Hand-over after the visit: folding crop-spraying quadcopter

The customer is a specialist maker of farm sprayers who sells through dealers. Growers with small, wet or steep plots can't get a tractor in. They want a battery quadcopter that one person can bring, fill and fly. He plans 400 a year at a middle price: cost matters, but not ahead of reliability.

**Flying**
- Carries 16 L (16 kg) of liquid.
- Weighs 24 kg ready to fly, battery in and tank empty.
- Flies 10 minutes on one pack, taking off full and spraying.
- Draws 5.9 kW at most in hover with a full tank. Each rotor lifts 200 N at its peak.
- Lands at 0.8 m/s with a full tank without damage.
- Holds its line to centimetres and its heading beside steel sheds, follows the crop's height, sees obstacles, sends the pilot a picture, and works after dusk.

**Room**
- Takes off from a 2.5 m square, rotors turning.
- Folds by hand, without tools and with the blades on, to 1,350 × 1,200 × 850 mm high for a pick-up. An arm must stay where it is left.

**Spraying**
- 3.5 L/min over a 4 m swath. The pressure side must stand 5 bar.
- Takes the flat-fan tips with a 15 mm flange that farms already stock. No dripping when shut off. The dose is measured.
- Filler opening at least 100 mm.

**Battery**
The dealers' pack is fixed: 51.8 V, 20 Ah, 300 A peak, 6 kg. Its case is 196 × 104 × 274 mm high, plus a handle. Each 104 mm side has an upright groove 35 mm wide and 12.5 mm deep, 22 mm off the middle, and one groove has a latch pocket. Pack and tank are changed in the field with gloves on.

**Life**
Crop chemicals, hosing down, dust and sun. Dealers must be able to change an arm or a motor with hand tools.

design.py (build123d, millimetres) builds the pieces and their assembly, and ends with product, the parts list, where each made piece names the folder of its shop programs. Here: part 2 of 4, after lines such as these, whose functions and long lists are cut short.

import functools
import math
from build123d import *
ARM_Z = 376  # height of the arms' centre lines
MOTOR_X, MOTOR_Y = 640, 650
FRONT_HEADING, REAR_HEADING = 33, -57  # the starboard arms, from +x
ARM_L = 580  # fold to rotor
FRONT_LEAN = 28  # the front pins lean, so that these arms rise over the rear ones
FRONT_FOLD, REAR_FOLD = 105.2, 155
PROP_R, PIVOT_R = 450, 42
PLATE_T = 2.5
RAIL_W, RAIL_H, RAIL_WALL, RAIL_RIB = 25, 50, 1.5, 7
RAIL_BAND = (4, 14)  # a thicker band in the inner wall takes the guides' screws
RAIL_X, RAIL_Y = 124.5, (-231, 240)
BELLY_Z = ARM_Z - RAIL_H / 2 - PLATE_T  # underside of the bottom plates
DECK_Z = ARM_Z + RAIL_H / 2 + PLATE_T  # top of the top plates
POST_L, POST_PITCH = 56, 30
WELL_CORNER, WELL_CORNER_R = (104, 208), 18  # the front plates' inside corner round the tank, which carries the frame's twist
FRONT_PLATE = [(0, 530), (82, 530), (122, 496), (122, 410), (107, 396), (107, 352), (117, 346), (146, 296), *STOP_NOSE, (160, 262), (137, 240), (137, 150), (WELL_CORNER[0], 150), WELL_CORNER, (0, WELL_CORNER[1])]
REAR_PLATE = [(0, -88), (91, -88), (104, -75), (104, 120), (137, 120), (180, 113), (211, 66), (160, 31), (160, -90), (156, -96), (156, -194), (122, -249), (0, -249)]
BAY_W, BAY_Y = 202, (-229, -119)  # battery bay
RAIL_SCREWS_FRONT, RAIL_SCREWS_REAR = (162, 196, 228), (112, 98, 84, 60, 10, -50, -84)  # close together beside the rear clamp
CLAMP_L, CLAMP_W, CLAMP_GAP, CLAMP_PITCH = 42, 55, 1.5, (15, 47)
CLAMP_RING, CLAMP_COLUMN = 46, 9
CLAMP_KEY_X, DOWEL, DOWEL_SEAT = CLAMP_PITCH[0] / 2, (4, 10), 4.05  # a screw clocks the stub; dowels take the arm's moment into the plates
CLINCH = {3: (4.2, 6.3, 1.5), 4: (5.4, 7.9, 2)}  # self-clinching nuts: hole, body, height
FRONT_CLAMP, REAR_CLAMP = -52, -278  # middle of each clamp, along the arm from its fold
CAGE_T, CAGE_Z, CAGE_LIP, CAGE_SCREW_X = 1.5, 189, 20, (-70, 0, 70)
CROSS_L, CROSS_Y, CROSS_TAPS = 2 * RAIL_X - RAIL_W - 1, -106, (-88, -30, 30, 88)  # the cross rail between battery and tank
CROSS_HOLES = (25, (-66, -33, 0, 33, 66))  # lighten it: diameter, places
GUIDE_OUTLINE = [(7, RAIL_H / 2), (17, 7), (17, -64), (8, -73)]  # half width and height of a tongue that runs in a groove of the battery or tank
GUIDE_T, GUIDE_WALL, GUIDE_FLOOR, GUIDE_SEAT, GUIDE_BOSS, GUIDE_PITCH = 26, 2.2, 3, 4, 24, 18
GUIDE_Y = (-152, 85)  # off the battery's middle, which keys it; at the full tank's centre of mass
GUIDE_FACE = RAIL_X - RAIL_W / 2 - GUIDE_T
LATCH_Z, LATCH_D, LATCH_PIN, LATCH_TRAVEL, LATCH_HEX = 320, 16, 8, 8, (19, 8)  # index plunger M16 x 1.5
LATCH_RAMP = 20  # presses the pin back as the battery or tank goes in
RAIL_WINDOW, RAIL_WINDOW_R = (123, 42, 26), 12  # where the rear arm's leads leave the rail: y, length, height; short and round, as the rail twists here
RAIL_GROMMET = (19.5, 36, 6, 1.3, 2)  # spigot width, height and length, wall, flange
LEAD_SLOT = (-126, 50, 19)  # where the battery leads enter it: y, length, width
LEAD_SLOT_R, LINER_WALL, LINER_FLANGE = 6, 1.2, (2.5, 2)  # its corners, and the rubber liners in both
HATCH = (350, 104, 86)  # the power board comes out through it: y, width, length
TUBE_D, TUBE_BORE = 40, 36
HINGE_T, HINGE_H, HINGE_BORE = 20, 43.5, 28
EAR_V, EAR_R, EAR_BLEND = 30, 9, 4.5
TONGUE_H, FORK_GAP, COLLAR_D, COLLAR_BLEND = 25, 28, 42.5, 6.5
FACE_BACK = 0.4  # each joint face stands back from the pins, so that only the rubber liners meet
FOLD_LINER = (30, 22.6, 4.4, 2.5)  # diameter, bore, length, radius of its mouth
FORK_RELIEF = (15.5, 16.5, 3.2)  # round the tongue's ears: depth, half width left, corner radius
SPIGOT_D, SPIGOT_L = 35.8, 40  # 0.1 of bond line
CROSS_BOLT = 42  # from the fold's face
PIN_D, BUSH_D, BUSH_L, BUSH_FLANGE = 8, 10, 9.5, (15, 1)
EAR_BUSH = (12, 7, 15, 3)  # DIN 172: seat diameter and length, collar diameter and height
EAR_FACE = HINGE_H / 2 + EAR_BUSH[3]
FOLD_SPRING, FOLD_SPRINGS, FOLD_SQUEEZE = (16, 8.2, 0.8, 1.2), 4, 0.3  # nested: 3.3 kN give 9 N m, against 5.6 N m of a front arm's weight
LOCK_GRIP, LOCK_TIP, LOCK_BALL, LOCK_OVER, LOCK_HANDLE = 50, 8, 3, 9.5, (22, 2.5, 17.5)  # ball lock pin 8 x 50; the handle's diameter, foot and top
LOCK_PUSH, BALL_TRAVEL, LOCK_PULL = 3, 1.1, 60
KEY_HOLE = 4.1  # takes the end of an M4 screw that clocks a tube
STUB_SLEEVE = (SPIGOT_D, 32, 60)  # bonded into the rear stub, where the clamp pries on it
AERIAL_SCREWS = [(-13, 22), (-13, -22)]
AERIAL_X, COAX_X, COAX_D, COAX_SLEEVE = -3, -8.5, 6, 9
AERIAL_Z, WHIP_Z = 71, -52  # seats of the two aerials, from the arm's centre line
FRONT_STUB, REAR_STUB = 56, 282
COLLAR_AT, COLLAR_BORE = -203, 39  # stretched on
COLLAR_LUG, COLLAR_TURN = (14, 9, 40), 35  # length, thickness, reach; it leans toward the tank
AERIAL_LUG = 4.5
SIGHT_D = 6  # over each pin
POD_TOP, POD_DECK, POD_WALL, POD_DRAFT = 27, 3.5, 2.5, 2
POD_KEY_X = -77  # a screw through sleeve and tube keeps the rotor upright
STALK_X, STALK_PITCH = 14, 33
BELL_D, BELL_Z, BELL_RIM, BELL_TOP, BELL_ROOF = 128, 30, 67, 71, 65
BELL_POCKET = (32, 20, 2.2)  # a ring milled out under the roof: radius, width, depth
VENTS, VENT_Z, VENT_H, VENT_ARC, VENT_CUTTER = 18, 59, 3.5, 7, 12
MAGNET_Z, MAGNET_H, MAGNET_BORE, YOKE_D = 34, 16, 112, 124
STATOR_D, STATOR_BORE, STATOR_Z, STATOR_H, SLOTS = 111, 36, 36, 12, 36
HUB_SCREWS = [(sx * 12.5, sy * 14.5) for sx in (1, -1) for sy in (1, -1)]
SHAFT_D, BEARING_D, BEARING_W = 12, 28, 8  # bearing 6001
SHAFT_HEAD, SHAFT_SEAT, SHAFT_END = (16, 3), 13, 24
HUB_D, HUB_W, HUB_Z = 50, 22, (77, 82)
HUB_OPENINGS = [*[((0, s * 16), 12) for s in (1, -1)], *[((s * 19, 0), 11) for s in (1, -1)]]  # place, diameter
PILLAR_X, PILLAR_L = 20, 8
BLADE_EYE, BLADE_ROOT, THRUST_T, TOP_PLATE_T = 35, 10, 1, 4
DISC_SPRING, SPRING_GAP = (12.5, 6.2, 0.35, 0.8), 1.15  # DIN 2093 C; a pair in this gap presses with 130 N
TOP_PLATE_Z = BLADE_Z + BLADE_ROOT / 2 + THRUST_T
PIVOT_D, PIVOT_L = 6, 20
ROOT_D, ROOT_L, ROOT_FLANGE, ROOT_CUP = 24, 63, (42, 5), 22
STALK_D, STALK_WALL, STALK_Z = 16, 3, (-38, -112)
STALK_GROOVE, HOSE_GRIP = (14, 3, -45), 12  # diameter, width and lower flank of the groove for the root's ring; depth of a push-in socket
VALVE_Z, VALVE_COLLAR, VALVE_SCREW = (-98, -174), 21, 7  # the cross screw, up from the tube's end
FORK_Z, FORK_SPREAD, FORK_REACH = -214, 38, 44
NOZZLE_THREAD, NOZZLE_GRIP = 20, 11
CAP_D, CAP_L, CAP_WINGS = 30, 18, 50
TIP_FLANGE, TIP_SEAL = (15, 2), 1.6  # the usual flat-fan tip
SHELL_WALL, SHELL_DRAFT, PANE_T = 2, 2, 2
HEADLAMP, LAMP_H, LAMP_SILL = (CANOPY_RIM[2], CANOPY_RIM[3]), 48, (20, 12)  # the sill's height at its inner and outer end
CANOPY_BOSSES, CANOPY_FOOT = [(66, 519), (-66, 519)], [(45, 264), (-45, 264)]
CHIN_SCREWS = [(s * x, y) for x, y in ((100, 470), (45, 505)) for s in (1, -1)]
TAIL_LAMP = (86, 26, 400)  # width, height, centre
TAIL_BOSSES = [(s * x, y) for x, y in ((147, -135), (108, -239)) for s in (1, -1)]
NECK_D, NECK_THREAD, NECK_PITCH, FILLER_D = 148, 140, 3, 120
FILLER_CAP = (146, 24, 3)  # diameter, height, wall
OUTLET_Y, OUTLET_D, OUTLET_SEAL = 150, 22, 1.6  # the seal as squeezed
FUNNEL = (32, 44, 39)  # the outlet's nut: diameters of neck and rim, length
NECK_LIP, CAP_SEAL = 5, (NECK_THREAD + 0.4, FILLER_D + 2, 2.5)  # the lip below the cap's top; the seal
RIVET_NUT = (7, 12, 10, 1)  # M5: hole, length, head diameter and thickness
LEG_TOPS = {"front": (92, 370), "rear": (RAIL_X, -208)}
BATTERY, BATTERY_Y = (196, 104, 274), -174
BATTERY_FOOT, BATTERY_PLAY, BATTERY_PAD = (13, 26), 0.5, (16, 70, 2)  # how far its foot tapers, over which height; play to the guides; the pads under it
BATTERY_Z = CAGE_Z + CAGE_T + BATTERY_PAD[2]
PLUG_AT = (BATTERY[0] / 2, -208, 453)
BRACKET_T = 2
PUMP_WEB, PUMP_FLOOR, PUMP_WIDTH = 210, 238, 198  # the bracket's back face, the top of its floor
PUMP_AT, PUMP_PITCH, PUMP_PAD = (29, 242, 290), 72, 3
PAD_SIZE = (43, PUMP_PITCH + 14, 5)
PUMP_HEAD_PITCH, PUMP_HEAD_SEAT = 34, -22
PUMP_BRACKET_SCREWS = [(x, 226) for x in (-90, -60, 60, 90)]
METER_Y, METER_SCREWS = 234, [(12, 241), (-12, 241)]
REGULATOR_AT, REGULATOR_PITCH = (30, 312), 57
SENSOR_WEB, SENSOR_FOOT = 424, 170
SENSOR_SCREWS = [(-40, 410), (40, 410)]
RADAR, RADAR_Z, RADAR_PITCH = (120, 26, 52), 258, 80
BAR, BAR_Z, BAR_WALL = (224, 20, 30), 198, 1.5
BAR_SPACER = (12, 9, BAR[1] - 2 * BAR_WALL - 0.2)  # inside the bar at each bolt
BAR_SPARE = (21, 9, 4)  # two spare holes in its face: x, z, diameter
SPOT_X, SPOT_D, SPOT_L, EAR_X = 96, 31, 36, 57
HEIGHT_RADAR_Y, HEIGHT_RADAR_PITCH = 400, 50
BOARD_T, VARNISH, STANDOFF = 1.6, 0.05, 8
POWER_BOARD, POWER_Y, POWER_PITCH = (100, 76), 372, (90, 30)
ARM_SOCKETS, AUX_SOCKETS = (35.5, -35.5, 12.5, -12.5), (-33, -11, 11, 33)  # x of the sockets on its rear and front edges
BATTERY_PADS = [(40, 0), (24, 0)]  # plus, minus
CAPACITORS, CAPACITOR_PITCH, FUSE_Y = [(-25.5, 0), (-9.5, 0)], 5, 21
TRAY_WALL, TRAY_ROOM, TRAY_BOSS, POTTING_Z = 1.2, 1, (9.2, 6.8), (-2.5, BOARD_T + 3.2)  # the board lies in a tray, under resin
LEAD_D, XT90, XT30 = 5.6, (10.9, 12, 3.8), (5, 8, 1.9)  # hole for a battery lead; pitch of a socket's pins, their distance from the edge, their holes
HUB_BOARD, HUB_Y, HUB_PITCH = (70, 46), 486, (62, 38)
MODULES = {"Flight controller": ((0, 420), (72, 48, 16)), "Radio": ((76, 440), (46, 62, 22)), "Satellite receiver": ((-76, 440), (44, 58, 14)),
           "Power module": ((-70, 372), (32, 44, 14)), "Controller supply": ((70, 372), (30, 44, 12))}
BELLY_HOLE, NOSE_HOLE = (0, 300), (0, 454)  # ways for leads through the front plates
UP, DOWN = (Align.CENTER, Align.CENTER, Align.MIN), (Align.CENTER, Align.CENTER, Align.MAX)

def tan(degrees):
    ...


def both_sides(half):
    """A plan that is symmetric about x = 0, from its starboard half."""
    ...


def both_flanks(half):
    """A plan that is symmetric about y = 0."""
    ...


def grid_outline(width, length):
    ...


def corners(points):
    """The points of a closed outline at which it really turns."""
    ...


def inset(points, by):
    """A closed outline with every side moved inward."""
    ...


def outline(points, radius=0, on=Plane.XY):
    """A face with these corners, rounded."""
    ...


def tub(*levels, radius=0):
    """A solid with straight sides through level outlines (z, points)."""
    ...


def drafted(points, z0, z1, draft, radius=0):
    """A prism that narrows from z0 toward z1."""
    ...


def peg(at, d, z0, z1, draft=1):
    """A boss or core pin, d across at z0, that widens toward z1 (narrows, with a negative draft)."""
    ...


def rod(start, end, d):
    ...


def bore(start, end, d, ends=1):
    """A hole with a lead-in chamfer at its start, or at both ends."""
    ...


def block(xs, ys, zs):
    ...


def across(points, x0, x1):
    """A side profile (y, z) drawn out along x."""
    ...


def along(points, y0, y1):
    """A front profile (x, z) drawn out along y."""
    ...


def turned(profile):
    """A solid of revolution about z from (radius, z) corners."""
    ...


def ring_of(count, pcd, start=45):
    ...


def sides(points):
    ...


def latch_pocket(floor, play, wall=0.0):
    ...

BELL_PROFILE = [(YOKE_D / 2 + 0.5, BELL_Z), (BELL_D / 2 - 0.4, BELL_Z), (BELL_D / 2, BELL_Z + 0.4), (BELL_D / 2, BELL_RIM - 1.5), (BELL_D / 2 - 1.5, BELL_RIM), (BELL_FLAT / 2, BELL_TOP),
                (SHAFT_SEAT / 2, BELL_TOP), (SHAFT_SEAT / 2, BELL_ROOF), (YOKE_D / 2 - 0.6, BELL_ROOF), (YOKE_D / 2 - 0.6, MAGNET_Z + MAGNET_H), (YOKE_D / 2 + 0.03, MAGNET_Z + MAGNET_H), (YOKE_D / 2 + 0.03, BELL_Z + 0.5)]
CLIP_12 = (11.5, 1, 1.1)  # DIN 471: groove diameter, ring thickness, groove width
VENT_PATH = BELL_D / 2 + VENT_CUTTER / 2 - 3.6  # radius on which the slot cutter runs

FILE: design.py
def make_bell():
    with BuildPart() as bell:
        add(turned(BELL_PROFILE))
        radius, width, depth = BELL_POCKET
        add(Pos(0, 0, BELL_ROOF) * sleeve(2 * radius + width, 2 * radius - width, depth), mode=Mode.SUBTRACT)
        with BuildSketch(Plane.XY.offset(VENT_Z)):
            for k in range(VENTS):
                SlotArc(Edge.make_circle(VENT_PATH, start_angle=360 * k / VENTS, end_angle=360 * k / VENTS + VENT_ARC), VENT_CUTTER)
        extrude(amount=VENT_H / 2, both=True, mode=Mode.SUBTRACT)
        add([peg(at, 4, BELL_TOP, BELL_ROOF, 0) for at in HUB_SCREWS], mode=Mode.SUBTRACT)  # M4
    return bell.part


def grooved_pin(steps, clip, groove_top):
    """A headed pin from (diameter, top, bottom) steps, with a circlip groove near its chamfered tip."""
    (head, top, _), (d, _, tip) = steps[0], steps[-1]
    with BuildPart() as pin:
        add(turned([(0, top), (head / 2 - 0.5, top), (head / 2, top - 0.5), *[(d / 2, z) for d, *zs in steps for z in zs][1:-1], (d / 2, tip + 0.5), (d / 2 - 0.5, tip), (0, tip)]))
        add(Pos(0, 0, groove_top - clip[2]) * sleeve(d + 2, clip[0], clip[2]), mode=Mode.SUBTRACT)
    return pin.part


SHAFT_STEPS = [(SHAFT_HEAD[0] - 0.03, BELL_TOP + SHAFT_HEAD[1], BELL_TOP), (SHAFT_SEAT + 0.04, BELL_TOP, BELL_ROOF), (SHAFT_D + 0.005, BELL_ROOF, SHAFT_END)]


def make_rotor_shaft():
    return grooved_pin(SHAFT_STEPS, CLIP_12, POD_TOP)


PILLAR_TOP, HUB_SINK = TOP_PLATE_Z - 0.3, 1


def make_hub_yoke():
    low, high = HUB_Z
    with BuildPart() as yoke:
        with BuildSketch(Plane.XY.offset(low)) as plan:
            SlotCenterToCenter(2 * PIVOT_R, HUB_W)
            Circle(HUB_D / 2)
            fillet([v for v in plan.vertices() if abs(abs(v.Y) - HUB_W / 2) < 0.01 and abs(v.X) < HUB_D / 2], 6.5)
        extrude(amount=high - low)
        add(peg((0, 0), HUB_D, BELL_TOP, low, 0))
        with Locations((PILLAR_X, 0, high), (-PILLAR_X, 0, high)):
            Box(PILLAR_L, HUB_W, PILLAR_TOP - high, align=UP)  # the blades' stops
        with Locations((0, 0, high)):
            Hole(SHAFT_HEAD[0] / 2)
            for at, d in HUB_OPENINGS:
                with Locations(at):
                    Hole(d / 2)
            with Locations(*HUB_SCREWS):
                CounterBoreHole(2.25, 4, HUB_SINK)
            with GridLocations(2 * PIVOT_R, 0, 2, 1):
                CounterBoreHole(2.6, PIVOT_D / 2, high - PIVOT_SEAT)
    return yoke.part


PIVOT_SEAT = TOP_PLATE_Z + TOP_PLATE_T + SPRING_GAP - PIVOT_L


def make_hub_plate():
    with BuildPart() as plate:
        with BuildSketch() as plan:
            SlotCenterToCenter(2 * PIVOT_R, HUB_W - 2)
            Circle(12)
            fillet([v for v in plan.vertices() if abs(v.X) < 12], 4)
            Circle(7, mode=Mode.SUBTRACT)
            with GridLocations(42, 0, 2, 1):
                RectangleRounded(17, 11, 4, mode=Mode.SUBTRACT)
            with GridLocations(2 * PIVOT_R, 0, 2, 1):
                Circle(PIVOT_D / 2, mode=Mode.SUBTRACT)
        extrude(amount=TOP_PLATE_T)
    return plate.part


# ================================================================ Folds: x along the arm from the joint face, z along the pins


def hinge_plan(way):
    """Two ears on a web. The web's flared sides meet those of the other half at the end of the fold."""
    flare = tan((180 - REAR_FOLD) / 2)
    with BuildSketch() as plan:
        add(outline(both_flanks([(way * x, EAR_V + x * flare) for x in (FACE_BACK, HINGE_T)])))
        with GridLocations(0, 2 * EAR_V, 1, 2):
            Circle(EAR_R)
        fillet([v for v in plan.vertices() if abs(v.Y) != EAR_V and abs(math.hypot(v.X, abs(v.Y) - EAR_V) - EAR_R) < 0.01 and abs(abs(v.Y) - EAR_V) > 1], EAR_BLEND)
    return plan.sketch


def spigot(way):
    r, end = SPIGOT_D / 2, HINGE_T + SPIGOT_L
    return Rot(0, 90 * way, 0) * turned([(0, HINGE_T - 1), (r, HINGE_T - 1), (r, end - 0.8), (r - 0.8, end), (0, end)])


def hinge_holes(way):
    return [rod((-80, 0, 0), (80, 0, 0), HINGE_BORE), rod((0, 0, 0), (way * FOLD_LINER[2], 0, 0), FOLD_LINER[0]), peg((way * CROSS_BOLT, 0), 4, 0, -30, 0)]  # way for the leads; the liner's seat; M4


def key_hole(x, turn):
    """Outward from a tube's axis, turned about it from straight down."""
    return Rot(turn, 0, 0) * peg((x, 0), KEY_HOLE, -10, -30, 0)


FORK_KEYS = [(FRONT_CLAMP + CLAMP_KEY_X, s * (90 - FRONT_LEAN)) for s in (1, -1)]  # they set the lean of the front pins


def make_hinge_fork():
    depth, neck, corner = FORK_RELIEF
    with BuildPart() as fork:
        extrude(hinge_plan(-1), amount=HINGE_H / 2, both=True)
        add(spigot(-1))
        for s in (1, -1):
            with BuildSketch(Plane.YZ.offset(-depth)), Locations((s * (neck + 20), 0)):
                RectangleRounded(40, FORK_GAP, corner)
            extrude(amount=depth + EAR_R, mode=Mode.SUBTRACT)
            add(bore((0, s * EAR_V, -HINGE_H / 2), (0, s * EAR_V, HINGE_H / 2), EAR_BUSH[0], ends=2), mode=Mode.SUBTRACT)
            add([peg(at, 3, s * HINGE_H / 2, s * FORK_GAP / 2, 0) for at in AERIAL_SCREWS], mode=Mode.SUBTRACT)  # M3
        add([*hinge_holes(-1), peg((COAX_X, 0), COAX_D, -30, 30, 0), *[key_hole(*key) for key in FORK_KEYS]], mode=Mode.SUBTRACT)
    return fork.part


def make_hinge_tongue():
    with BuildPart() as tongue:
        extrude(hinge_plan(1), amount=TONGUE_H / 2, both=True)
        with BuildSketch(Plane.YZ.offset(FACE_BACK)) as collar:
            Circle(COLLAR_D / 2)
            Rectangle(2 * EAR_V, TONGUE_H)
            fillet([v for v in collar.vertices() if abs(v.X) < COLLAR_D / 2], COLLAR_BLEND)
        extrude(amount=HINGE_T - FACE_BACK)
        add(spigot(1))
        add([*hinge_holes(1), *[bore((0, s * EAR_V, TONGUE_H / 2), (0, s * EAR_V, -TONGUE_H / 2), BUSH_D) for s in (1, -1)]], mode=Mode.SUBTRACT)
    return tongue.part


def make_fold_liner():
    """A bell mouth for the leads and the hose; it also buffers the arm as it opens."""
    outside, inside, length, mouth = FOLD_LINER
    with BuildPart() as lining:
        add(turned([(outside / 2, 0), (outside / 2, -length), (inside / 2, -length), (inside / 2 + 0.1, 0)]))
        fillet(lining.edges().group_by(Axis.Z)[-1].sort_by(SortBy.RADIUS)[0], mouth)
    return lining.part


PIN_R, JOURNAL_R, PIN_SHOULDER = PIN_D / 2 - 0.015, EAR_BUSH[0] / 2 - 0.02, TONGUE_H / 2 + BUSH_FLANGE[1]
PIN_TOP, PIN_TIP, PIN_THREAD_END, PIN_FLATS = 28, -41, -26.5, (10, 5)  # the hexagon: across flats, height
PIN_PROFILE = [(PIN_R - 0.8, PIN_TIP), (PIN_R, PIN_TIP + 0.8), (PIN_R, PIN_SHOULDER), (JOURNAL_R, PIN_SHOULDER), (JOURNAL_R, PIN_TOP)]
FOLD_WASHER_Z = FOLD_SQUEEZE - EAR_FACE - FOLD_SPRING[3] - (FOLD_SPRINGS - 1) * FOLD_SPRING[2]


def make_hinge_pin():
    """Its shoulder passes the fork's upper ear, and the springs draw the tongue with it onto the friction washer."""
    flats, height = PIN_FLATS
    with BuildPart() as pin:
        add(turned([(0, PIN_TIP), *PIN_PROFILE, (0, PIN_TOP)]))
        with BuildSketch(Plane.XY.offset(PIN_TOP)):
            Circle(flats)
            RegularPolygon(flats / 2, 6, major_radius=False, mode=Mode.SUBTRACT)
        extrude(amount=-height, mode=Mode.SUBTRACT)
    return pin.part


def aerial_skin(wall=0.0):
    """A column between two gussets that cover the pins."""
    z0 = HINGE_H / 2 - wall
    reach, thick = EAR_V + EAR_R + 1.5 - wall, 10 - wall
    gusset = lambda x, y: both_flanks([(-x, y), (x, y)])
    with BuildPart() as skin:
        add(peg((AERIAL_X, 0), 39 - 2 * wall, AERIAL_Z - wall, z0))
        add(tub((z0, gusset(thick, reach)), (33 - 0.3 * wall, gusset(thick - 0.3, reach - 0.3)), (66 - 0.3 * wall, gusset(thick - 2, 14 - wall)), radius=4 - wall))
    return skin.part


def whip_skin(wall=0.0):
    return turned([(0, wall - HINGE_H / 2), (20 - 0.8 * wall, wall - HINGE_H / 2), (10 - 0.7 * wall, WHIP_Z + wall), (0, WHIP_Z + wall)]).moved(Pos(AERIAL_X, 0, 0))


def aerial_base(skin, way, stud):
    """A hollow moulding on two screw lugs, with a hole in its end for an aerial's stud."""
    z = way * HINGE_H / 2
    with BuildPart() as base:
        add(skin())
        for x, y in AERIAL_SCREWS:
            with BuildSketch(Plane.XY.offset(z)):
                SlotCenterPoint((0.75 * x, 0.75 * y), (x, y), 8.5)
            extrude(amount=AERIAL_LUG * way, taper=2)
        add(skin(2), mode=Mode.SUBTRACT)
        add([peg(at, 3.4, z, z + AERIAL_LUG * way, 0) for at in AERIAL_SCREWS], mode=Mode.SUBTRACT)
        add(peg((AERIAL_X, 0), stud + 0.4, z, 80 * way, 0), mode=Mode.SUBTRACT)
    return base.part


def make_aerial_mount():
    with BuildPart() as mount:
        add(aerial_base(aerial_skin, 1, 8))
        add([peg((0, s * EAR_V), SIGHT_D, AERIAL_Z, HINGE_H / 2, 0.5) for s in (1, -1)], mode=Mode.SUBTRACT)
    return mount.part


def make_whip_mount():
    return aerial_base(whip_skin, -1, 6)


def make_root_collar():
    r = COLLAR_BORE / 2
    half = [(r + 4, 2), (r + 4, 3), (r + 7.5, 3.5), (r + 7.5, 8), (r + 3, 8.5), (r + 2.5, 11), (r, 11)]
    with BuildPart() as collar:
        add(turned(both_flanks(half)))
        add(Rot(0, -90, 0) * drafted(grid_outline(*COLLAR_LUG[:2]), r + 2, COLLAR_LUG[2], 2, radius=2))
    return collar.part


def keyed_tube(outside, inside, length, keys):
    """Along x from the end nearer the fold."""
    with BuildPart() as tube:
        add(rod((0, 0, 0), (length, 0, 0), outside))
        add([rod((0, 0, 0), (length, 0, 0), inside), *[key_hole(*key) for key in keys]], mode=Mode.SUBTRACT)
    return tube.part


def clamp_keys(clamp, start=HINGE_T):
    return [(-clamp - CLAMP_KEY_X - start, s * 90) for s in (1, -1)]


SPIGOT_KEY = (CROSS_BOLT - HINGE_T, 0)
POD_KEYS = [(ARM_L + POD_KEY_X - HINGE_T, n * FRONT_LEAN) for n in (-1, 0, 1)]  # one for each lean of the fold
SLEEVE_START = HINGE_T + REAR_STUB - STUB_SLEEVE[2]
SLEEVE_KEYS, UPRIGHT = clamp_keys(REAR_CLAMP, SLEEVE_START), Rot(0, -90, 0)


def make_stub_sleeve():
    with BuildPart() as lining:
        add(sleeve(*STUB_SLEEVE))
        add([UPRIGHT * key_hole(*key) for key in SLEEVE_KEYS], mode=Mode.SUBTRACT)
    return lining.part


# ================================================================ Frame

HEADINGS = (FRONT_HEADING, 180 - FRONT_HEADING, REAR_HEADING, 180 - REAR_HEADING)
PODS = [Pos(sx * MOTOR_X, sy * MOTOR_Y, ARM_Z) * Rot(0, 0, heading) for (sx, sy), heading in zip(((1, 1), (-1, 1), (1, -1), (-1, -1)), HEADINGS)]
ARMS = [pod * Pos(-ARM_L, 0, 0) for pod in PODS]
PIN_SIDES = (-1, 1, 1, -1)  # the ear that carries the hinge pin; the other takes the lock pin
HINGES = [arm * Rot(side * lean, 0, 0) for arm, side, lean in zip(ARMS, PIN_SIDES, (FRONT_LEAN, FRONT_LEAN, 0, 0))]
CLAMPS = [arm * Pos(x, 0, 0) for arm, x in zip(ARMS, (FRONT_CLAMP, FRONT_CLAMP, REAR_CLAMP, REAR_CLAMP))]


def grid(pitch_x, pitch_y, centre=(0, 0)):
    return [(centre[0] + sx * pitch_x / 2, centre[1] + sy * pitch_y / 2) for sx in (1, -1) for sy in (1, -1)]


CLAMP_BOLTS = [(n * CLAMP_PITCH[0], s * CLAMP_PITCH[1] / 2) for n in (-1, 0, 1) for s in (1, -1)]
CLAMP_DOWELS = [(-CLAMP_KEY_X, s * CLAMP_PITCH[1] / 2) for s in (1, -1)]


def clamp_bolts(*arms, spots=CLAMP_BOLTS):
    return [tuple((CLAMPS[k] * Pos(*at)).position)[:2] for k in arms for at in spots]


def leg_screws(end):
    x, y = LEG_TOPS[end]
    return sides([(x, y - POST_PITCH / 2), (x, y + POST_PITCH / 2)])


NOSE_POST_Y = 512
NOSE_SCREWS = [(s * POST_PITCH / 2, NOSE_POST_Y + 6) for s in (1, -1)]
FRONT_SCREWS = [*sides([(RAIL_X, y) for y in RAIL_SCREWS_FRONT]), *NOSE_SCREWS]
REAR_SCREWS = sides([(RAIL_X, y) for y in RAIL_SCREWS_REAR])
CAGE_SCREWS, CROSS_SCREWS = [(x, BAY_Y[0] - 12) for x in CAGE_SCREW_X], [(x, CROSS_Y) for x in CROSS_TAPS]
POWER_POSTS, HUB_POSTS = grid(*POWER_PITCH, (0, POWER_Y)), grid(*HUB_PITCH, (0, HUB_Y))
REGULATOR_SCREWS = sides([(REGULATOR_AT[0], REGULATOR_AT[1] + s * REGULATOR_PITCH / 2) for s in (1, -1)])
METER_INLETS = sides([(PUMP_AT[0], PUMP_AT[1])])
BAY = ((0, sum(BAY_Y) / 2), BAY_W, BAY_Y[1] - BAY_Y[0], 4)
BELLY_NUTS = {4: [*CHIN_SCREWS, *SENSOR_SCREWS, *PUMP_BRACKET_SCREWS], 3: REGULATOR_SCREWS}
FRONT_DOWELS, REAR_DOWELS = ({DOWEL_SEAT: clamp_bolts(k, k + 1, spots=CLAMP_DOWELS)} for k in (0, 2))
# Holes by diameter, and windows as (centre, width, length, corner radius)
PLATES = {
    "front top": (FRONT_PLATE, {5.5: [*FRONT_SCREWS, *leg_screws("front")], 4.5: clamp_bolts(0, 1), CLINCH[4][0]: CANOPY_FOOT, 3.8: CANOPY_BOSSES, 3.4: HUB_POSTS, **FRONT_DOWELS},
                  [((0, HATCH[0]), *HATCH[1:], 10), (NOSE_HOLE, 44, 12, 5), ((0, 236), 150, 30, 10), *[((s * 72, 488), 52, 40, 10) for s in (1, -1)]]),
    "front bottom": (FRONT_PLATE, {5.5: [*FRONT_SCREWS, *leg_screws("front")], 4.5: clamp_bolts(0, 1), **{CLINCH[d][0]: spots for d, spots in BELLY_NUTS.items()},
                                   3.4: [*POWER_POSTS, *METER_SCREWS], 10: CANOPY_BOSSES, 16: METER_INLETS, **FRONT_DOWELS}, [(BELLY_HOLE, 18, 56, 8), ((0, 457), 150, 62, 10)]),
    "rear top": (REAR_PLATE, {5.5: [*REAR_SCREWS, *CROSS_SCREWS, *leg_screws("rear")], 4.5: clamp_bolts(2, 3), 3.8: TAIL_BOSSES, **REAR_DOWELS},
                 [BAY, ((0, -252), 104, 22, 4), ((RAIL_X, LEAD_SLOT[0]), LEAD_SLOT[2], LEAD_SLOT[1], LEAD_SLOT_R)]),
    "rear bottom": (REAR_PLATE, {5.5: [*REAR_SCREWS, *CROSS_SCREWS, *leg_screws("rear")], 4.5: [*clamp_bolts(2, 3), *CAGE_SCREWS], 10: TAIL_BOSSES, **REAR_DOWELS},
                    [BAY, *[(at, 25.4, 37, 1.5) for at in sides([(RAIL_X - RAIL_W, y) for y in GUIDE_Y])]]),
}


def frame_plate(which):
    edge, holes, windows = PLATES[which]
    with BuildPart() as plate:
        with BuildSketch() as plan:
            add(outline(both_sides(edge)))
            for x, y in corners(both_sides(edge)):
                fillet(plan.vertices().sort_by_distance((x, y, 0))[0], WELL_CORNER_R if (abs(x), y) == WELL_CORNER else 4)
            for d, spots in holes.items():
                with Locations(*spots):
                    Circle(d / 2, mode=Mode.SUBTRACT)
            for at, *size in windows:
                with Locations(at):
                    RectangleRounded(*size, mode=Mode.SUBTRACT)
        extrude(amount=PLATE_T)
    return plate.part


def make_front_top_plate():
    return frame_plate("front top")


def make_front_bottom_plate():
    return frame_plate("front bottom")


def make_rear_top_plate():
    return frame_plate("rear top")


def make_rear_bottom_plate():
    return frame_plate("rear bottom")


RAIL_SECTION = both_sides([(RAIL_W / 2 - 0.5, RAIL_H / 2), (RAIL_W / 2, RAIL_H / 2 - 0.5), (RAIL_W / 2, 0.5 - RAIL_H / 2), (RAIL_W / 2 - 0.5, -RAIL_H / 2)])
RAIL_CORNER = [(4, RAIL_H / 2 - RAIL_RIB), (5, RAIL_H / 2 - RAIL_WALL), (RAIL_W / 2 - RAIL_WALL, RAIL_H / 2 - RAIL_WALL)]
RAIL_HALF = [*RAIL_CORNER, (RAIL_W / 2 - RAIL_WALL, RAIL_BAND[1] / 2 + 2), (RAIL_W / 2 - RAIL_BAND[0], RAIL_BAND[1] / 2)]
RAIL_VOID = both_flanks([*[(-x, z) for x, z in reversed(RAIL_HALF)], *RAIL_CORNER])  # a rib above and below takes the threads
RAIL_TAPS = [*RAIL_SCREWS_FRONT, *RAIL_SCREWS_REAR, *(y for _, y in leg_screws("rear")[::2])]
GUIDE_TAPS = [y + s * GUIDE_PITCH / 2 for y in GUIDE_Y for s in (1, -1)]


def rail_length(ys, taps):
    with BuildPart() as rail:
        with BuildSketch(Plane.XZ.offset(-ys[1])):
            add(outline(RAIL_SECTION))
            add(outline(RAIL_VOID), mode=Mode.SUBTRACT)
        extrude(amount=ys[1] - ys[0])
        add([peg((0, y), 5, -RAIL_H, RAIL_H, 0) for y in taps], mode=Mode.SUBTRACT)  # M5
    return rail.part


def make_side_rail():
    """The starboard rail; the port one is the same piece upside down.
    At full thrust its closed section carries the rear arm's moment, 144 N m in bending and 94 N m in torsion."""
    with BuildPart() as rail:
        add(rail_length(RAIL_Y, RAIL_TAPS))
        with BuildSketch(Plane.YZ), Locations((RAIL_WINDOW[0], 0)):
            RectangleRounded(*RAIL_WINDOW[1:], RAIL_WINDOW_R)
        extrude(amount=RAIL_W, mode=Mode.SUBTRACT)
        with BuildSketch(Plane.XY.offset(RAIL_H / 2)), Locations((0, LEAD_SLOT[0])):
            RectangleRounded(LEAD_SLOT[2], LEAD_SLOT[1], LEAD_SLOT_R)
        extrude(amount=-RAIL_RIB, mode=Mode.SUBTRACT)
        add([rod((0, y, 0), (-RAIL_W, y, 0), 4) for y in GUIDE_TAPS], mode=Mode.SUBTRACT)  # M4
    return rail.part


def grommet_plan(by):
    """The outline of the rail grommet's spigot, moved inward."""
    width, height = RAIL_GROMMET[:2]
    return [(x + RAIL_W / 2 - RAIL_WALL - width / 2, y) for x, y in inset(grid_outline(width, height), by)]


def make_rail_grommet():
    """Lines the rail's front end, where the leads come out; z points out of the rail."""
    length, wall, flange = RAIL_GROMMET[2:]
    with BuildPart() as liner:
        add(drafted(grid_outline(RAIL_W, RAIL_H - 1), 0, flange, 3, radius=2))
        add(drafted(grommet_plan(0), 0, -length, 1, radius=3))
        add(drafted(grommet_plan(wall), flange, -length, 0.6, radius=4), mode=Mode.SUBTRACT)
    return liner.part


def liner(length, width, corner, depth):
    """A rubber lining for a window; its flange lies on z = 0."""
    window = grid_outline(length, width)
    with BuildPart() as lining:
        add(drafted(inset(window, -LINER_FLANGE[0]), 0, LINER_FLANGE[1], 3, radius=corner + LINER_FLANGE[0]))
        add(drafted(window, 0, -depth, 1, radius=corner))
        add(drafted(inset(window, LINER_WALL), LINER_FLANGE[1], -depth, 0.6, radius=corner - LINER_WALL), mode=Mode.SUBTRACT)
    return lining.part


def make_window_liner():
    return liner(*RAIL_WINDOW[1:], RAIL_WINDOW_R, RAIL_WALL + 1.5)


def make_lead_liner():
    return liner(*LEAD_SLOT[1:], LEAD_SLOT_R, PLATE_T + RAIL_RIB)


def make_frame_post():
    return rail_length((-POST_L / 2, POST_L / 2), (-POST_PITCH / 2, POST_PITCH / 2))


def make_cross_rail():
    """The web that carries shear from one side rail to the other."""
    with BuildPart() as rail:
        add(rail_length((-CROSS_L / 2, CROSS_L / 2), CROSS_TAPS))
        add([rod((-RAIL_W, y, 0), (RAIL_W, y, 0), CROSS_HOLES[0]) for y in CROSS_HOLES[1]], mode=Mode.SUBTRACT)
    return rail.part


def clamp_section():
    """A ring between two bolt columns."""
    with BuildSketch() as section:
        Circle(CLAMP_RING / 2)
        with GridLocations(CLAMP_W - CLAMP_COLUMN, 0, 2, 1):
            Rectangle(CLAMP_COLUMN, RAIL_H)
        fillet([v for v in section.vertices() if abs(v.Y) < RAIL_H / 2 - 1], 2)
    return section.sketch


DOWEL_Z, DOWEL_RUN_OUT = RAIL_H / 2 + PLATE_T - DOWEL[1], 1

def make_arm_clamp():
    """A slit block between the two plates, x along the arm; three of its bolts draw the slit shut."""
    with BuildPart() as clamp:
        extrude(Plane.YZ * clamp_section(), amount=CLAMP_L / 2, both=True)
        with BuildSketch(Plane.YZ):
            Rectangle(CLAMP_W, CLAMP_GAP, align=(Align.MIN, Align.CENTER))
        extrude(amount=CLAMP_L / 2, both=True, mode=Mode.SUBTRACT)
        add(bore((CLAMP_L / 2, 0, 0), (-CLAMP_L / 2, 0, 0), TUBE_D + 0.04), mode=Mode.SUBTRACT)
        with Locations(*CLAMP_BOLTS):
            Cylinder(2.25, RAIL_H, mode=Mode.SUBTRACT)
        for d, z in ((DOWEL[0], DOWEL_Z), (DOWEL[0] - 0.2, DOWEL_Z - DOWEL_RUN_OUT)):
            add([peg(at, d, s * RAIL_H / 2, s * z, 0) for at in CLAMP_DOWELS for s in (1, -1)], mode=Mode.SUBTRACT)
        add(rod((CLAMP_KEY_X, 0, 0), (CLAMP_KEY_X, -CLAMP_W, 0), 4), mode=Mode.SUBTRACT)  # M4
    return clamp.part


LATCH_AT, GUIDE_SCREWS = (0, LATCH_Z - ARM_Z), sides([(GUIDE_PITCH / 2, 0)])


def guide_body(bore, draft):
    """On a rail's inner wall, z toward the bay, y up; its pointed top finds the groove."""
    rim, y = both_sides(GUIDE_OUTLINE), LATCH_AT[1]
    with BuildPart() as guide:
        add(drafted(rim, 0, GUIDE_T, 0.6, radius=4))
        add(drafted(inset(rim, GUIDE_WALL), GUIDE_T, GUIDE_FLOOR, 0.6, radius=2), mode=Mode.SUBTRACT)
        add(peg(LATCH_AT, GUIDE_BOSS, GUIDE_T, GUIDE_FLOOR, 0.6))
        add(Pos(0, y, 0) * drafted(grid_outline(2 * GUIDE_OUTLINE[1][0] - 2, 2), GUIDE_T, GUIDE_FLOOR, -0.6))
        add([peg(at, 9, GUIDE_SEAT, GUIDE_FLOOR) for at in GUIDE_SCREWS])
        add([peg(LATCH_AT, bore, 0, GUIDE_T, draft), *[peg(at, 4.5, 0, GUIDE_SEAT) for at in GUIDE_SCREWS]], mode=Mode.SUBTRACT)
    return guide.part


def make_bay_guide():
    return guide_body(LATCH_D, 0)  # M16 x 1.5


def folded(path, thickness, radius, x0, x1):
    """Bent sheet along x: path (y, z) runs along its middle, radius is inside the bends."""
    with BuildPart() as sheet:
        with BuildSketch(Plane.YZ.offset(x0)):
            with BuildLine():
                FilletPolyline(*path, radius=radius + thickness / 2)
            trace(line_width=thickness)
        extrude(amount=x1 - x0, dir=(1, 0, 0))
    return sheet.part


CAGE_PATH = [(BAY_Y[0] - CAGE_LIP, BELLY_Z - CAGE_T / 2), (BAY_Y[0], BELLY_Z - CAGE_T / 2), (BAY_Y[0], CAGE_Z + CAGE_T / 2 + 5), (BAY_Y[0] + 5, CAGE_Z + CAGE_T / 2),
             (BAY_Y[1] - 5, CAGE_Z + CAGE_T / 2), (BAY_Y[1], CAGE_Z + CAGE_T / 2 + 5), (BAY_Y[1], BELLY_Z - CAGE_T / 2), (BAY_Y[1] + CAGE_LIP, BELLY_Z - CAGE_T / 2)]
CAGE_W, CAGE_DRAIN = 194, (150, 66, 12)  # the window in its floor
CAGE_WINDOW = (268, 169, 116, 14)  # in its front wall: z, width, height, corner
CAGE_SLOTS = [*[(s * 62, z, 44, 14) for s in (1, -1) for z in (242, 278)], *[(s * 16, z, 18, 12) for s in (1, -1) for z in (218, 288)]]  # x, z, width, height


def make_battery_cage():
    with BuildPart() as cage:
        add(folded(CAGE_PATH, CAGE_T, CAGE_T, -CAGE_W / 2, CAGE_W / 2))
        with BuildSketch(Plane.XZ):
            for x, z, w, h in CAGE_SLOTS:
                with Locations((x, z)):
                    SlotOverall(w, h)
        extrude(amount=300, mode=Mode.SUBTRACT)
        with BuildSketch(Plane.XZ), Locations((0, CAGE_WINDOW[0])):
            RectangleRounded(*CAGE_WINDOW[1:])
        extrude(amount=-BATTERY_Y, mode=Mode.SUBTRACT)
        with BuildSketch(Plane.XY.offset(CAGE_Z)), Locations((0, BATTERY_Y)):
            RectangleRounded(*CAGE_DRAIN)
        extrude(amount=CAGE_T, mode=Mode.SUBTRACT)
        add([peg(at, d, BELLY_Z, BELLY_Z - CAGE_T, 0) for d, spots in ((4.5, CAGE_SCREWS), (5.5, CROSS_SCREWS)) for at in spots], mode=Mode.SUBTRACT)
    return cage.part


PUMP_PATH = [(PUMP_WEB + 23, BELLY_Z - BRACKET_T / 2), (PUMP_WEB + BRACKET_T / 2, BELLY_Z - BRACKET_T / 2), (PUMP_WEB + BRACKET_T / 2, PUMP_FLOOR - BRACKET_T / 2), (OUTLET_Y - 10, PUMP_FLOOR - BRACKET_T / 2)]
PUMP_SCREWS = [(s * (PUMP_AT[0] + 31), PUMP_AT[2] + t * PUMP_PITCH / 2) for s in (1, -1) for t in (1, -1)]  # x, z
SOCKET_SCREWS = sides([(40, OUTLET_Y)])


def make_pump_bracket():
    with BuildPart() as bracket:
        add(folded(PUMP_PATH, BRACKET_T, BRACKET_T, -PUMP_WIDTH / 2, PUMP_WIDTH / 2))
        for s in (1, -1):
            add(drafted([(s * 50, 100), (s * 130, 100), (s * 130, PUMP_WEB - 14), (s * 70, PUMP_WEB - 14), (s * 50, OUTLET_Y + 10)], 200, 250, 0), mode=Mode.SUBTRACT)
        add([peg(at, 4.5, BELLY_Z, BELLY_Z - BRACKET_T, 0) for at in PUMP_BRACKET_SCREWS], mode=Mode.SUBTRACT)
        add([rod((x, 200, z), (x, 215, z), d) for x, z, d in [*[(*at, 4.5) for at in PUMP_SCREWS], (0, PUMP_AT[2], 56)]], mode=Mode.SUBTRACT)
        add([peg(at, d, 230, 240, 0) for at, d in [((0, OUTLET_Y), FUNNEL[1] + 16), *[(at, 4.5) for at in SOCKET_SCREWS]]], mode=Mode.SUBTRACT)
    return bracket.part


def make_pump_pad():
    with BuildPart() as pad:
        with BuildSketch():
            RectangleRounded(*PAD_SIZE)
            with GridLocations(0, PUMP_PITCH, 1, 2):
                Circle(2.25, mode=Mode.SUBTRACT)
        extrude(amount=PUMP_PAD)
    return pad.part


SENSOR_PATH = [(SENSOR_WEB - 22, BELLY_Z - BRACKET_T / 2), (SENSOR_WEB + BRACKET_T / 2, BELLY_Z - BRACKET_T / 2), (SENSOR_WEB + BRACKET_T / 2, SENSOR_FOOT), (HEIGHT_RADAR_Y - 14, SENSOR_FOOT)]
SENSOR_EDGE = [(52, 360), (52, 322), (72, 296), (72, 186), (36, 182), (36, 160)]  # x, z
SENSOR_HOLES = [*[(s * RADAR_PITCH / 2, RADAR_Z, 4.5) for s in (1, -1)], *[(s * EAR_X, BAR_Z + 4, 4.5) for s in (1, -1)], (0, RADAR_Z, 16), (0, 310, 30)]  # x, z, diameter


def make_sensor_bracket():
    with BuildPart() as bracket:
        add(folded(SENSOR_PATH, BRACKET_T, BRACKET_T, -80, 80))
        add(along(both_sides(SENSOR_EDGE), 300, 500), mode=Mode.INTERSECT)
        add([rod((x, 420, z), (x, 430, z), d) for x, z, d in SENSOR_HOLES], mode=Mode.SUBTRACT)
        add([peg(at, 4.5, BELLY_Z, BELLY_Z - BRACKET_T, 0) for at in SENSOR_SCREWS], mode=Mode.SUBTRACT)
        add([peg((s * HEIGHT_RADAR_PITCH / 2, HEIGHT_RADAR_Y), 4.5, 160, 175, 0) for s in (1, -1)], mode=Mode.SUBTRACT)
    return bracket.part


BAR_HOLES = [(s * x, z, d) for s in (1, -1) for x, z, d in ((EAR_X, 4, 4.5), (SPOT_X, 0, 8.5))]


def make_lamp_bar():
    length, depth, height = BAR
    with BuildPart() as bar:
        with BuildSketch(Plane.YZ):
            Rectangle(depth, height)
            Rectangle(depth - 2 * BAR_WALL, height - 2 * BAR_WALL, mode=Mode.SUBTRACT)
        extrude(amount=length / 2, both=True)
        add([rod((x, -depth, z), (x, depth, z), d) for x, z, d in BAR_HOLES], mode=Mode.SUBTRACT)
        add([rod((x, 0, z), (x, depth, z), BAR_SPARE[2]) for x, z in sides([BAR_SPARE[:2]])], mode=Mode.SUBTRACT)
    return bar.part


def make_bar_spacer():
    return sleeve(*BAR_SPACER)


EAR_PATH, EAR_W, EAR_SLOT = [(BRACKET_T / 2, 8), (BRACKET_T / 2, -13), (34, -13)], 22, (22, 13, 8)


def make_bar_ear():
    """Takes an extra camera; its origin is at its bolt."""
    with BuildPart() as ear:
        add(folded(EAR_PATH, BRACKET_T, BRACKET_T, -EAR_W / 2, EAR_W / 2))
        add(rod((0, -1, 0), (0, 3, 0), 4.5), mode=Mode.SUBTRACT)
        with BuildSketch(), Locations((0, EAR_SLOT[0])):
            SlotOverall(*EAR_SLOT[1:])
        extrude(amount=-20, mode=Mode.SUBTRACT)
    return ear.part


def plain_board(size, pitch):
    with BuildPart() as board:
        with BuildSketch():
            RectangleRounded(*size, 3)
            with GridLocations(*pitch, 2, 2):
                Circle(1.6, mode=Mode.SUBTRACT)
        extrude(amount=BOARD_T)
    return board.part


def make_power_board():
    with BuildPart() as board:
        add(plain_board(POWER_BOARD, POWER_PITCH))
        with Locations(*BATTERY_PADS):
            Hole(LEAD_D / 2)
        for sockets, (pitch, inward, pin), edge in ((ARM_SOCKETS, XT90, -1), (AUX_SOCKETS, XT30, 1)):
            with Locations(*[(x + s * pitch / 2, edge * (POWER_BOARD[1] / 2 - inward)) for x in sockets for s in (1, -1)]):
                Hole(pin / 2)
    return board.part


def socket_rooms():
    """Where the power board's sockets lie, and pass the tray's wall."""
    half = POWER_BOARD[1] / 2
    return [block((x - w / 2, x + w / 2), (edge * (half - reach), edge * (half + 10)), (BOARD_T, 20)) for sockets, w, reach, edge in ((ARM_SOCKETS, 21, 16, -1), (AUX_SOCKETS, 10, 10, 1)) for x in sockets]


def tray_room(wall=0.0):
    low, high = POTTING_Z
    return drafted(inset(grid_outline(*POWER_BOARD), -TRAY_ROOM - wall), high, low - wall, 1, radius=4 + wall)


def make_board_tray():
    with BuildPart() as tray:
        add(tray_room(TRAY_WALL))
        add([tray_room(), *socket_rooms()], mode=Mode.SUBTRACT)
        add([peg(at, TRAY_BOSS[0], 0, POTTING_Z[0]) for at in grid(*POWER_PITCH)])
        add([peg(at, TRAY_BOSS[1], POTTING_Z[0] - TRAY_WALL, 0) for at in grid(*POWER_PITCH)], mode=Mode.SUBTRACT)
    return tray.part


def make_potting():
    """Covers all copper on both sides; the screws' wells are plugged while it is poured."""
    low, high = POTTING_Z
    with BuildPart() as resin:
        add(tray_room())
        add([Pos(0, 0, -VARNISH) * case(*POWER_BOARD, BOARD_T + 2 * VARNISH), *socket_rooms()], mode=Mode.SUBTRACT)
        add([peg(at, TRAY_BOSS[0], 0, low) for at in grid(*POWER_PITCH)], mode=Mode.SUBTRACT)
        add([peg(at, d, BOARD_T, high, 0) for spots, d in ((grid(*POWER_PITCH), 7), (BATTERY_PADS, 8), (CAPACITORS, 11.2)) for at in spots], mode=Mode.SUBTRACT)
        add([peg((x + s * CAPACITOR_PITCH / 2, y), 2.4, 0, -1.3, 0) for x, y in CAPACITORS for s in (1, -1)], mode=Mode.SUBTRACT)
        add([Pos(x + XT30[0] / 2, FUSE_Y) * case(3.4, 7.2, 2.8, 0.2, BOARD_T) for x in AUX_SOCKETS], mode=Mode.SUBTRACT)
    return resin.part


def make_hub_board():
    return plain_board(HUB_BOARD, HUB_PITCH)


def pane(width, height, radius):
    with BuildPart() as lens:
        with BuildSketch():
            RectangleRounded(width, height, radius)
        extrude(amount=PANE_T)
    return lens.part


def make_headlamp_lens():
    return pane(70, LAMP_H + 2, 4)


def make_tail_lens():
    return pane(TAIL_LAMP[0] + 10, TAIL_LAMP[1] + 10, 6)


# ================================================================ Spray gear


def make_stalk_root():
    d, t = ROOT_FLANGE
    seat, r, (ring, width, flank) = STALK_Z[0], STALK_D / 2 - 0.3, STALK_GROOVE  # stretched over the tube
    with BuildPart() as root:
        add(turned([(12.5, 0), (d / 2, 0), (d / 2 - 0.4, 5 - ROOT_CUP), (d / 2 - 3, 1 - ROOT_CUP), (ROOT_D / 2, -ROOT_CUP), (ROOT_D / 2 - 0.6, 1 - ROOT_L), (ROOT_D / 2 - 1.6, -ROOT_L), (r, -ROOT_L),
                    (r, flank), (ring / 2 + 0.1, flank + 0.7), (ring / 2 + 0.1, flank + width - 0.7), (r, flank + width), (r, seat), (6.5, seat), (7, 3 - ROOT_CUP), (12, 6 - ROOT_CUP)]))
        with GridLocations(STALK_PITCH, 0, 2, 1):
            Cylinder(1.7, t, align=DOWN, mode=Mode.SUBTRACT)
        add([peg(at, 6, -t, -ROOT_CUP, 0.6) for at in sides([(STALK_PITCH / 2, 0)])], mode=Mode.SUBTRACT)
    return root.part


def make_stalk_tube():
    with BuildPart() as tube:
        add(sleeve(STALK_D, STALK_D - 2 * STALK_WALL, STALK_Z[0] - STALK_Z[1]))
        add(Pos(0, 0, STALK_GROOVE[2] - STALK_Z[1]) * sleeve(STALK_D + 2, *STALK_GROOVE[:2]), mode=Mode.SUBTRACT)
        add(rod((0, 0, VALVE_SCREW), (0, STALK_D, VALVE_SCREW), 3), mode=Mode.SUBTRACT)  # M3
    return tube.part


def branch(side):
    """At the end of one of the fork's branches, z along the jet."""
    return Pos(0, 0, FORK_Z) * Rot(0, 180 - side * FORK_SPREAD, 0) * Pos(0, 0, FORK_REACH)


def make_nozzle_fork():
    top, r = VALVE_Z[1], NOZZLE_THREAD / 2
    with BuildPart() as fork:
        add(turned([(0, top), (r + 3, top), (r + 3, top - 15), (r - 0.5, top - 18), (r - 0.5, FORK_Z), (0, FORK_Z)]))
        with BuildSketch(Plane.XZ), Locations((0, top - 9)):
            RectangleRounded(46, 14, 3)
        extrude(amount=1.5, both=True)  # wings
        add([branch(s) * Solid.make_cylinder(r, FORK_REACH, Plane.XY.offset(-FORK_REACH)) for s in (1, -1)])
        add(Pos(0, 0, FORK_Z) * Solid.make_sphere(r + 0.3))
        add([peg((0, 0), NOZZLE_THREAD, top, top - NOZZLE_GRIP - TIP_SEAL, 0), peg((0, 0), 11, top, FORK_Z - 2, 0), *[branch(s) * peg((0, 0), 10.5, 0, 1 - FORK_REACH, 0) for s in (1, -1)]], mode=Mode.SUBTRACT)
    return fork.part


def make_nozzle_cap():
    """Its origin is on the end of the branch; the thread is M20 x 1.5."""
    end, seat, r, wing = CAP_L - NOZZLE_GRIP, TIP_SEAL + TIP_FLANGE[1], NOZZLE_THREAD / 2, CAP_WINGS / 2
    with BuildPart() as cap:
        add(turned([(0, -NOZZLE_GRIP), (CAP_D / 2, -NOZZLE_GRIP), (CAP_D / 2 - 0.3, 2.5), (10.5, end - 1), (9.5, end), (0, end)]))
        add(tub((-NOZZLE_GRIP, grid_outline(2 * wing, 3.2)), (end - 3, grid_outline(2 * wing - 5, 2.6)), radius=1))
        add(turned([(0, -NOZZLE_GRIP), (r + 0.12, -NOZZLE_GRIP), (r, TIP_SEAL), (7.7, TIP_SEAL), (7.7, seat), (5.2, seat), (5.2, end), (0, end)]), mode=Mode.SUBTRACT)
    return cap.part


def cap_body(bore, draft):
    d, height, wall = FILLER_CAP
    with BuildPart() as cap:
        add(drafted(ring_of(24, d + 2, 0), -height, 0, 1))
        add([peg((0, 0), bore, -wall, -height, draft), peg((0, 0), 8, -wall, 0, 0)], mode=Mode.SUBTRACT)
    return cap.part


def make_filler_cap():
    """Its top is on z = 0; the thread is 140 x 3."""
    return cap_body(NECK_THREAD, 0)


def make_cap_seal():
    return sleeve(*CAP_SEAL)


# ================================================================ Bought parts


def sleeve(outside, bore, length):
    with BuildPart() as part:
        with BuildSketch():
            Circle(outside / 2)
            Circle(bore / 2, mode=Mode.SUBTRACT)
        extrude(amount=length)
    return part.part


def hexagon(flats, z0, z1):
    return tub((z0, ring_of(6, flats / math.cos(math.pi / 6), 0)), (z1, ring_of(6, flats / math.cos(math.pi / 6), 0)))


def shank(d, length):
    return [(d / 2, 0), (d / 2, 0.12 * d - length), (0.38 * d, -length), (0, -length)]


def cap_screw(d, length):
    """ISO 4762"""
    head, key = {3: (5.5, 2.5), 4: (7, 3), 5: (8.5, 4)}[d]
    return turned([(0, d), (head / 2 - 0.1 * d, d), (head / 2, 0.9 * d), (head / 2, 0), *shank(d, length)]) - hexagon(key, 0.45 * d, d)


def button_screw(d, length):
    """ISO 7380"""
    r, k = 0.95 * d, 0.55 * d
    return turned([(0, k), (0.4 * r, k), (0.9 * r, 0.4 * k), (r, 0.15 * k), (r, 0), *shank(d, length)]) - hexagon({3: 2, 4: 2.5, 5: 3}[d], 0.4 * k, k)


def sunk_screw(d, length):
    """ISO 10642; its head's top is on z = 0."""
    return turned([(0, 0), (1.12 * d, 0), (d / 2, -0.62 * d), *shank(d, length)[1:]]) - hexagon(2.5, -0.4 * d, 0)


def tapping_screw(d, length):
    r, k = 0.94 * d, 0.83 * d
    return turned([(0, k), (0.68 * r, k), (r, 0.58 * k), (r, 0), (d / 2, 0), (d / 2, 0.8 * d - length), (0.1 * d, -length), (0, -length)]) - block((-1.6, 1.6), (-0.4, 0.4), (0.5 * k, k)) - block((-0.4, 0.4), (-1.6, 1.6), (0.5 * k, k))


def lock_nut(d):
    """ISO 10511; M5 and M8 are the higher ISO 7040"""
    flats, metal, height = {3: (5.5, 2.4, 4), 4: (7, 3.2, 5), 5: (8, 4.7, 6.2), 8: (13, 6.8, 9.2)}[d]
    return hexagon(flats, 0, metal) + peg((0, 0), 0.94 * flats, metal, height, -16) - peg((0, 0), d, 0, height, 0)


def thin_nut(d, flats, height):
    return hexagon(flats, 0, height) - peg((0, 0), d, 0, height, 0)


def clinch_nut(d):
    hole, body, height = CLINCH[d]
    return turned([(d / 2, height), (body / 2, height), (body / 2, 0), (hole / 2, 0), (hole / 2, -0.9), (d / 2, -0.9)])


def rivet_nut():
    """Drawn before it is set."""
    hole, length, head, t = RIVET_NUT
    return turned([(2.8, t), (head / 2, t), (head / 2, 0), (hole / 2, 0), (hole / 2, -length), (2.5, -length), (2.5, -6.5), (2.8, -6.5)])


def dowel(d, length):
    """ISO 2338"""
    return turned([(0, 0), (0.4 * d, 0), (d / 2, 0.1 * d), (d / 2, length - 0.1 * d), (0.4 * d, length), (0, length)])


def disc_spring(outside, inside, t, height):
    """Drawn unloaded."""
    return turned([(outside / 2, 0), (outside / 2, t), (inside / 2, height), (inside / 2, height - t)])


def circlip(clip):
    """DIN 471"""
    r, lug = clip[0] / 2, 3.2
    with BuildPart() as ring:
        with BuildSketch():
            with Locations((0, 0.35)):
                Circle(r + 1.4)
            with Locations((3, -r), (-3, -r)):
                Circle(lug / 2 + 0.5)
                Circle(0.6, mode=Mode.SUBTRACT)
            Circle(r, mode=Mode.SUBTRACT)
            Rectangle(2.4, 3 * r, align=(Align.CENTER, Align.MAX), mode=Mode.SUBTRACT)
        extrude(amount=clip[1])
    return ring.part


def shoulder_screw(d, length):
    """ISO 7379, size 6; the shoulder ends on z = 0."""
    head, k, m, tip, key = 10, 4.5, 5, 9.5, 3
    top, r = length + k, d / 2 - 0.015
    return turned([(0, top), (head / 2 - 0.4, top), (head / 2, top - 0.4), (head / 2, length), (r, length), (r, 0), *shank(m, tip)]) - hexagon(key, length + 0.45 * k, top)


def make_bush():
    flange, t = BUSH_FLANGE
    return turned([(PIN_D / 2, t), (flange / 2, t), (flange / 2, 0), (BUSH_D / 2, 0), (BUSH_D / 2, t + 0.6 - BUSH_L), (BUSH_D / 2 - 0.2, t - BUSH_L), (PIN_D / 2, t - BUSH_L)])


def make_ear_bush():
    (seat, length, collar, height), r = EAR_BUSH, PIN_D / 2 + 0.01
    return turned([(r, height), (collar / 2, height), (collar / 2, 0), (seat / 2, 0), (seat / 2, 1 - length), (seat / 2 - 0.3, -length), (r, -length)])


BALL_AT = ((LOCK_OVER - LOCK_BALL) / 2, 0, -LOCK_GRIP - LOCK_BALL / 2)


def make_lock_pin():
    """Its shoulder seats on z = 0."""
    foot, z = LOCK_HANDLE[1], BALL_AT[2]
    return turned([(0, foot), (6, foot), (6, 0), *shank(PIN_D - 0.05, LOCK_GRIP + LOCK_TIP)]) - rod((-PIN_D, 0, z), (PIN_D, 0, z), LOCK_BALL + 0.06)


def make_lock_handle():
    d, foot, top = LOCK_HANDLE
    return turned([(0, foot), (d / 2 - 1.5, foot), (d / 2, foot + 1.5), (d / 2, top - 1.5), (d / 2 - 1.5, top), (4.1, top), (4.1, top - 4 - LOCK_PUSH), (0, top - 4 - LOCK_PUSH)])


def make_lock_button():
    return peg((0, 0), 8, LOCK_HANDLE[2] - 4, LOCK_HANDLE[2] + LOCK_PUSH + 1, 0)


def make_stator():
    with BuildPart() as stator:
        with BuildSketch(Plane.XY.offset(STATOR_Z)):
            Circle(39)
            with PolarLocations(46, SLOTS):
                Rectangle(17, 3.4)
            with PolarLocations(STATOR_D / 2 - 1.1, SLOTS):
                Rectangle(2, 7.6)
            Circle(STATOR_BORE / 2, mode=Mode.SUBTRACT)
            with PolarLocations(27.5, 6):
                Circle(6.5, mode=Mode.SUBTRACT)
        extrude(amount=STATOR_H)
    return stator.part


def make_winding():
    with BuildPart() as winding:
        add(Pos(0, 0, STATOR_Z - 4) * sleeve(105, 79, STATOR_H + 8))
        with BuildSketch(Plane.XY.offset(STATOR_Z)), PolarLocations(46, SLOTS):
            Rectangle(17, 3.4)
        extrude(amount=STATOR_H, mode=Mode.SUBTRACT)
    return winding.part


def make_magnet_ring():
    """42 magnets in a steel ring."""
    with BuildPart() as ring:
        with BuildSketch(Plane.XY.offset(MAGNET_Z)):
            Circle(YOKE_D / 2)
            Circle(MAGNET_BORE / 2 + 3, mode=Mode.SUBTRACT)
            with PolarLocations(MAGNET_BORE / 2 + 1.6, 42):
                Rectangle(3.2, 7)
        extrude(amount=MAGNET_H)
    return ring.part


def case(width, length, height, radius=3, z=0):
    with BuildPart() as part:
        with BuildSketch(Plane.XY.offset(z)):
            RectangleRounded(width, length, radius)
        extrude(amount=height)
    return part.part


def eared(size, pitch, ear_z):
    """A potted unit standing on z = 0, with a screw ear at each end of y."""
    with BuildPart() as unit:
        add([case(*size), case(12, pitch + 8, 2, 3, ear_z)])
        add([peg((0, s * pitch / 2), 3.4, -1, 30, 0) for s in (1, -1)], mode=Mode.SUBTRACT)
    return unit.part


def make_module(name):
    (w, l, h) = MODULES[name][1]
    with BuildPart() as module:
        add(case(w, l, h))
        if name == "Radio":
            add(Pos(0, 0, h - 3) * sleeve(34, 12, 3), mode=Mode.SUBTRACT)  # its fan
        else:
            add([block((s * w / 2, s * (w / 2 - 2)), (-l / 3, l / 3), (4, h - 4)) for s in (1, -1)], mode=Mode.SUBTRACT)  # socket rows
    return module.part


def make_battery():
    w, d, h = BATTERY
    with BuildPart() as pack:
        add(tub((0, grid_outline(w - 6, d - 2 * BATTERY_FOOT[0])), (BATTERY_FOOT[1], grid_outline(w, d)), (h - 8, grid_outline(w, d)), (h, inset(grid_outline(w, d), 5)), radius=6))
        for s in (1, -1):
            add(across([(-42, h - 2), (-30, h + 10), (28, h + 34), (46, h + 34), (46, h - 2), (34, h - 2), (32, h + 18), (-16, h - 2)], s * 66, s * 86))
        add(Pos(0, 37, h + 20) * case(150, 17, 13.5, 4))  # handle
        y, floor, half, top = GUIDE_Y[0] - BATTERY_Y, GUIDE_FACE - BATTERY_PLAY, GUIDE_OUTLINE[1][0] + BATTERY_PLAY, DECK_Z - BATTERY_Z
        groove = [(floor - 30 * tan(LATCH_RAMP), 0), (floor, 30), (floor, top), (w, top), (w, 0)]
        add([along([(s * x, z) for x, z in groove], y - half, y + half) for s in (1, -1)], mode=Mode.SUBTRACT)
        add(Pos(0, y, -BATTERY_Z) * latch_pocket(floor, BATTERY_PLAY), mode=Mode.SUBTRACT)
        add(Pos(0, PLUG_AT[1] - BATTERY_Y, PLUG_AT[2] - BATTERY_Z) * block((w / 2 - 12, w / 2 + 1), (-9, 9), (-4, 4)), mode=Mode.SUBTRACT)  # socket
    return pack.part


def make_battery_plug():
    with BuildPart() as plug:
        add(Pos(17.5, 2, -10) * case(35, 32, 20, 8))
        add(block((-11, 1), (-9, 9), (-4, 4)))
    return plug.part


def make_latch_body():
    """Its hexagon seats on z = 0."""
    return turned([(0, 0), *shank(LATCH_D, GUIDE_T)]) + hexagon(LATCH_HEX[0], 0, LATCH_HEX[1]) - peg((0, 0), LATCH_PIN + 0.06, -GUIDE_T, LATCH_HEX[1], 0)


def make_latch_plunger():
    knob = [(r, LATCH_HEX[1] + 0.3 + z) for r, z in ((0, 29), (8, 27.5), (14.5, 22), (15.5, 19), (14.5, 16), (10, 9), (9.5, 0), (LATCH_PIN / 2, 0))]
    return turned([*knob, *shank(LATCH_PIN, GUIDE_T + LATCH_TRAVEL)[1:]])


PUMP_HEAD_SCREWS = grid(PUMP_HEAD_PITCH, PUMP_HEAD_PITCH)


def make_pump_case():
    """Motor and crank case: x along the shaft from the ports, foot toward -y."""
    foot = PUMP_WEB + BRACKET_T + PUMP_PAD - PUMP_AT[1]
    with BuildPart() as pump:
        add([Rot(0, 90, 0) * case(52, 50, 16, 9, 9), rod((25, 0, 0), (88, 0, 0), 46)])
        add(block((9.5, 52.5), (foot, foot + 4.5), (-PUMP_PITCH / 2 - 7, PUMP_PITCH / 2 + 7)))
        add([rod((31, foot, s * PUMP_PITCH / 2), (31, foot + 5, s * PUMP_PITCH / 2), 4) for s in (1, -1)], mode=Mode.SUBTRACT)
        add([rod((35, 0, 0), (75, 0, 0), 25), rod((9, 0, 0), (88, 0, 0), 6.06), rod((9, 0, 0), (22, 0, 0), 24)], mode=Mode.SUBTRACT)
        add([rod((9, *at), (20, *at), 3) for at in PUMP_HEAD_SCREWS], mode=Mode.SUBTRACT)
    return pump.part
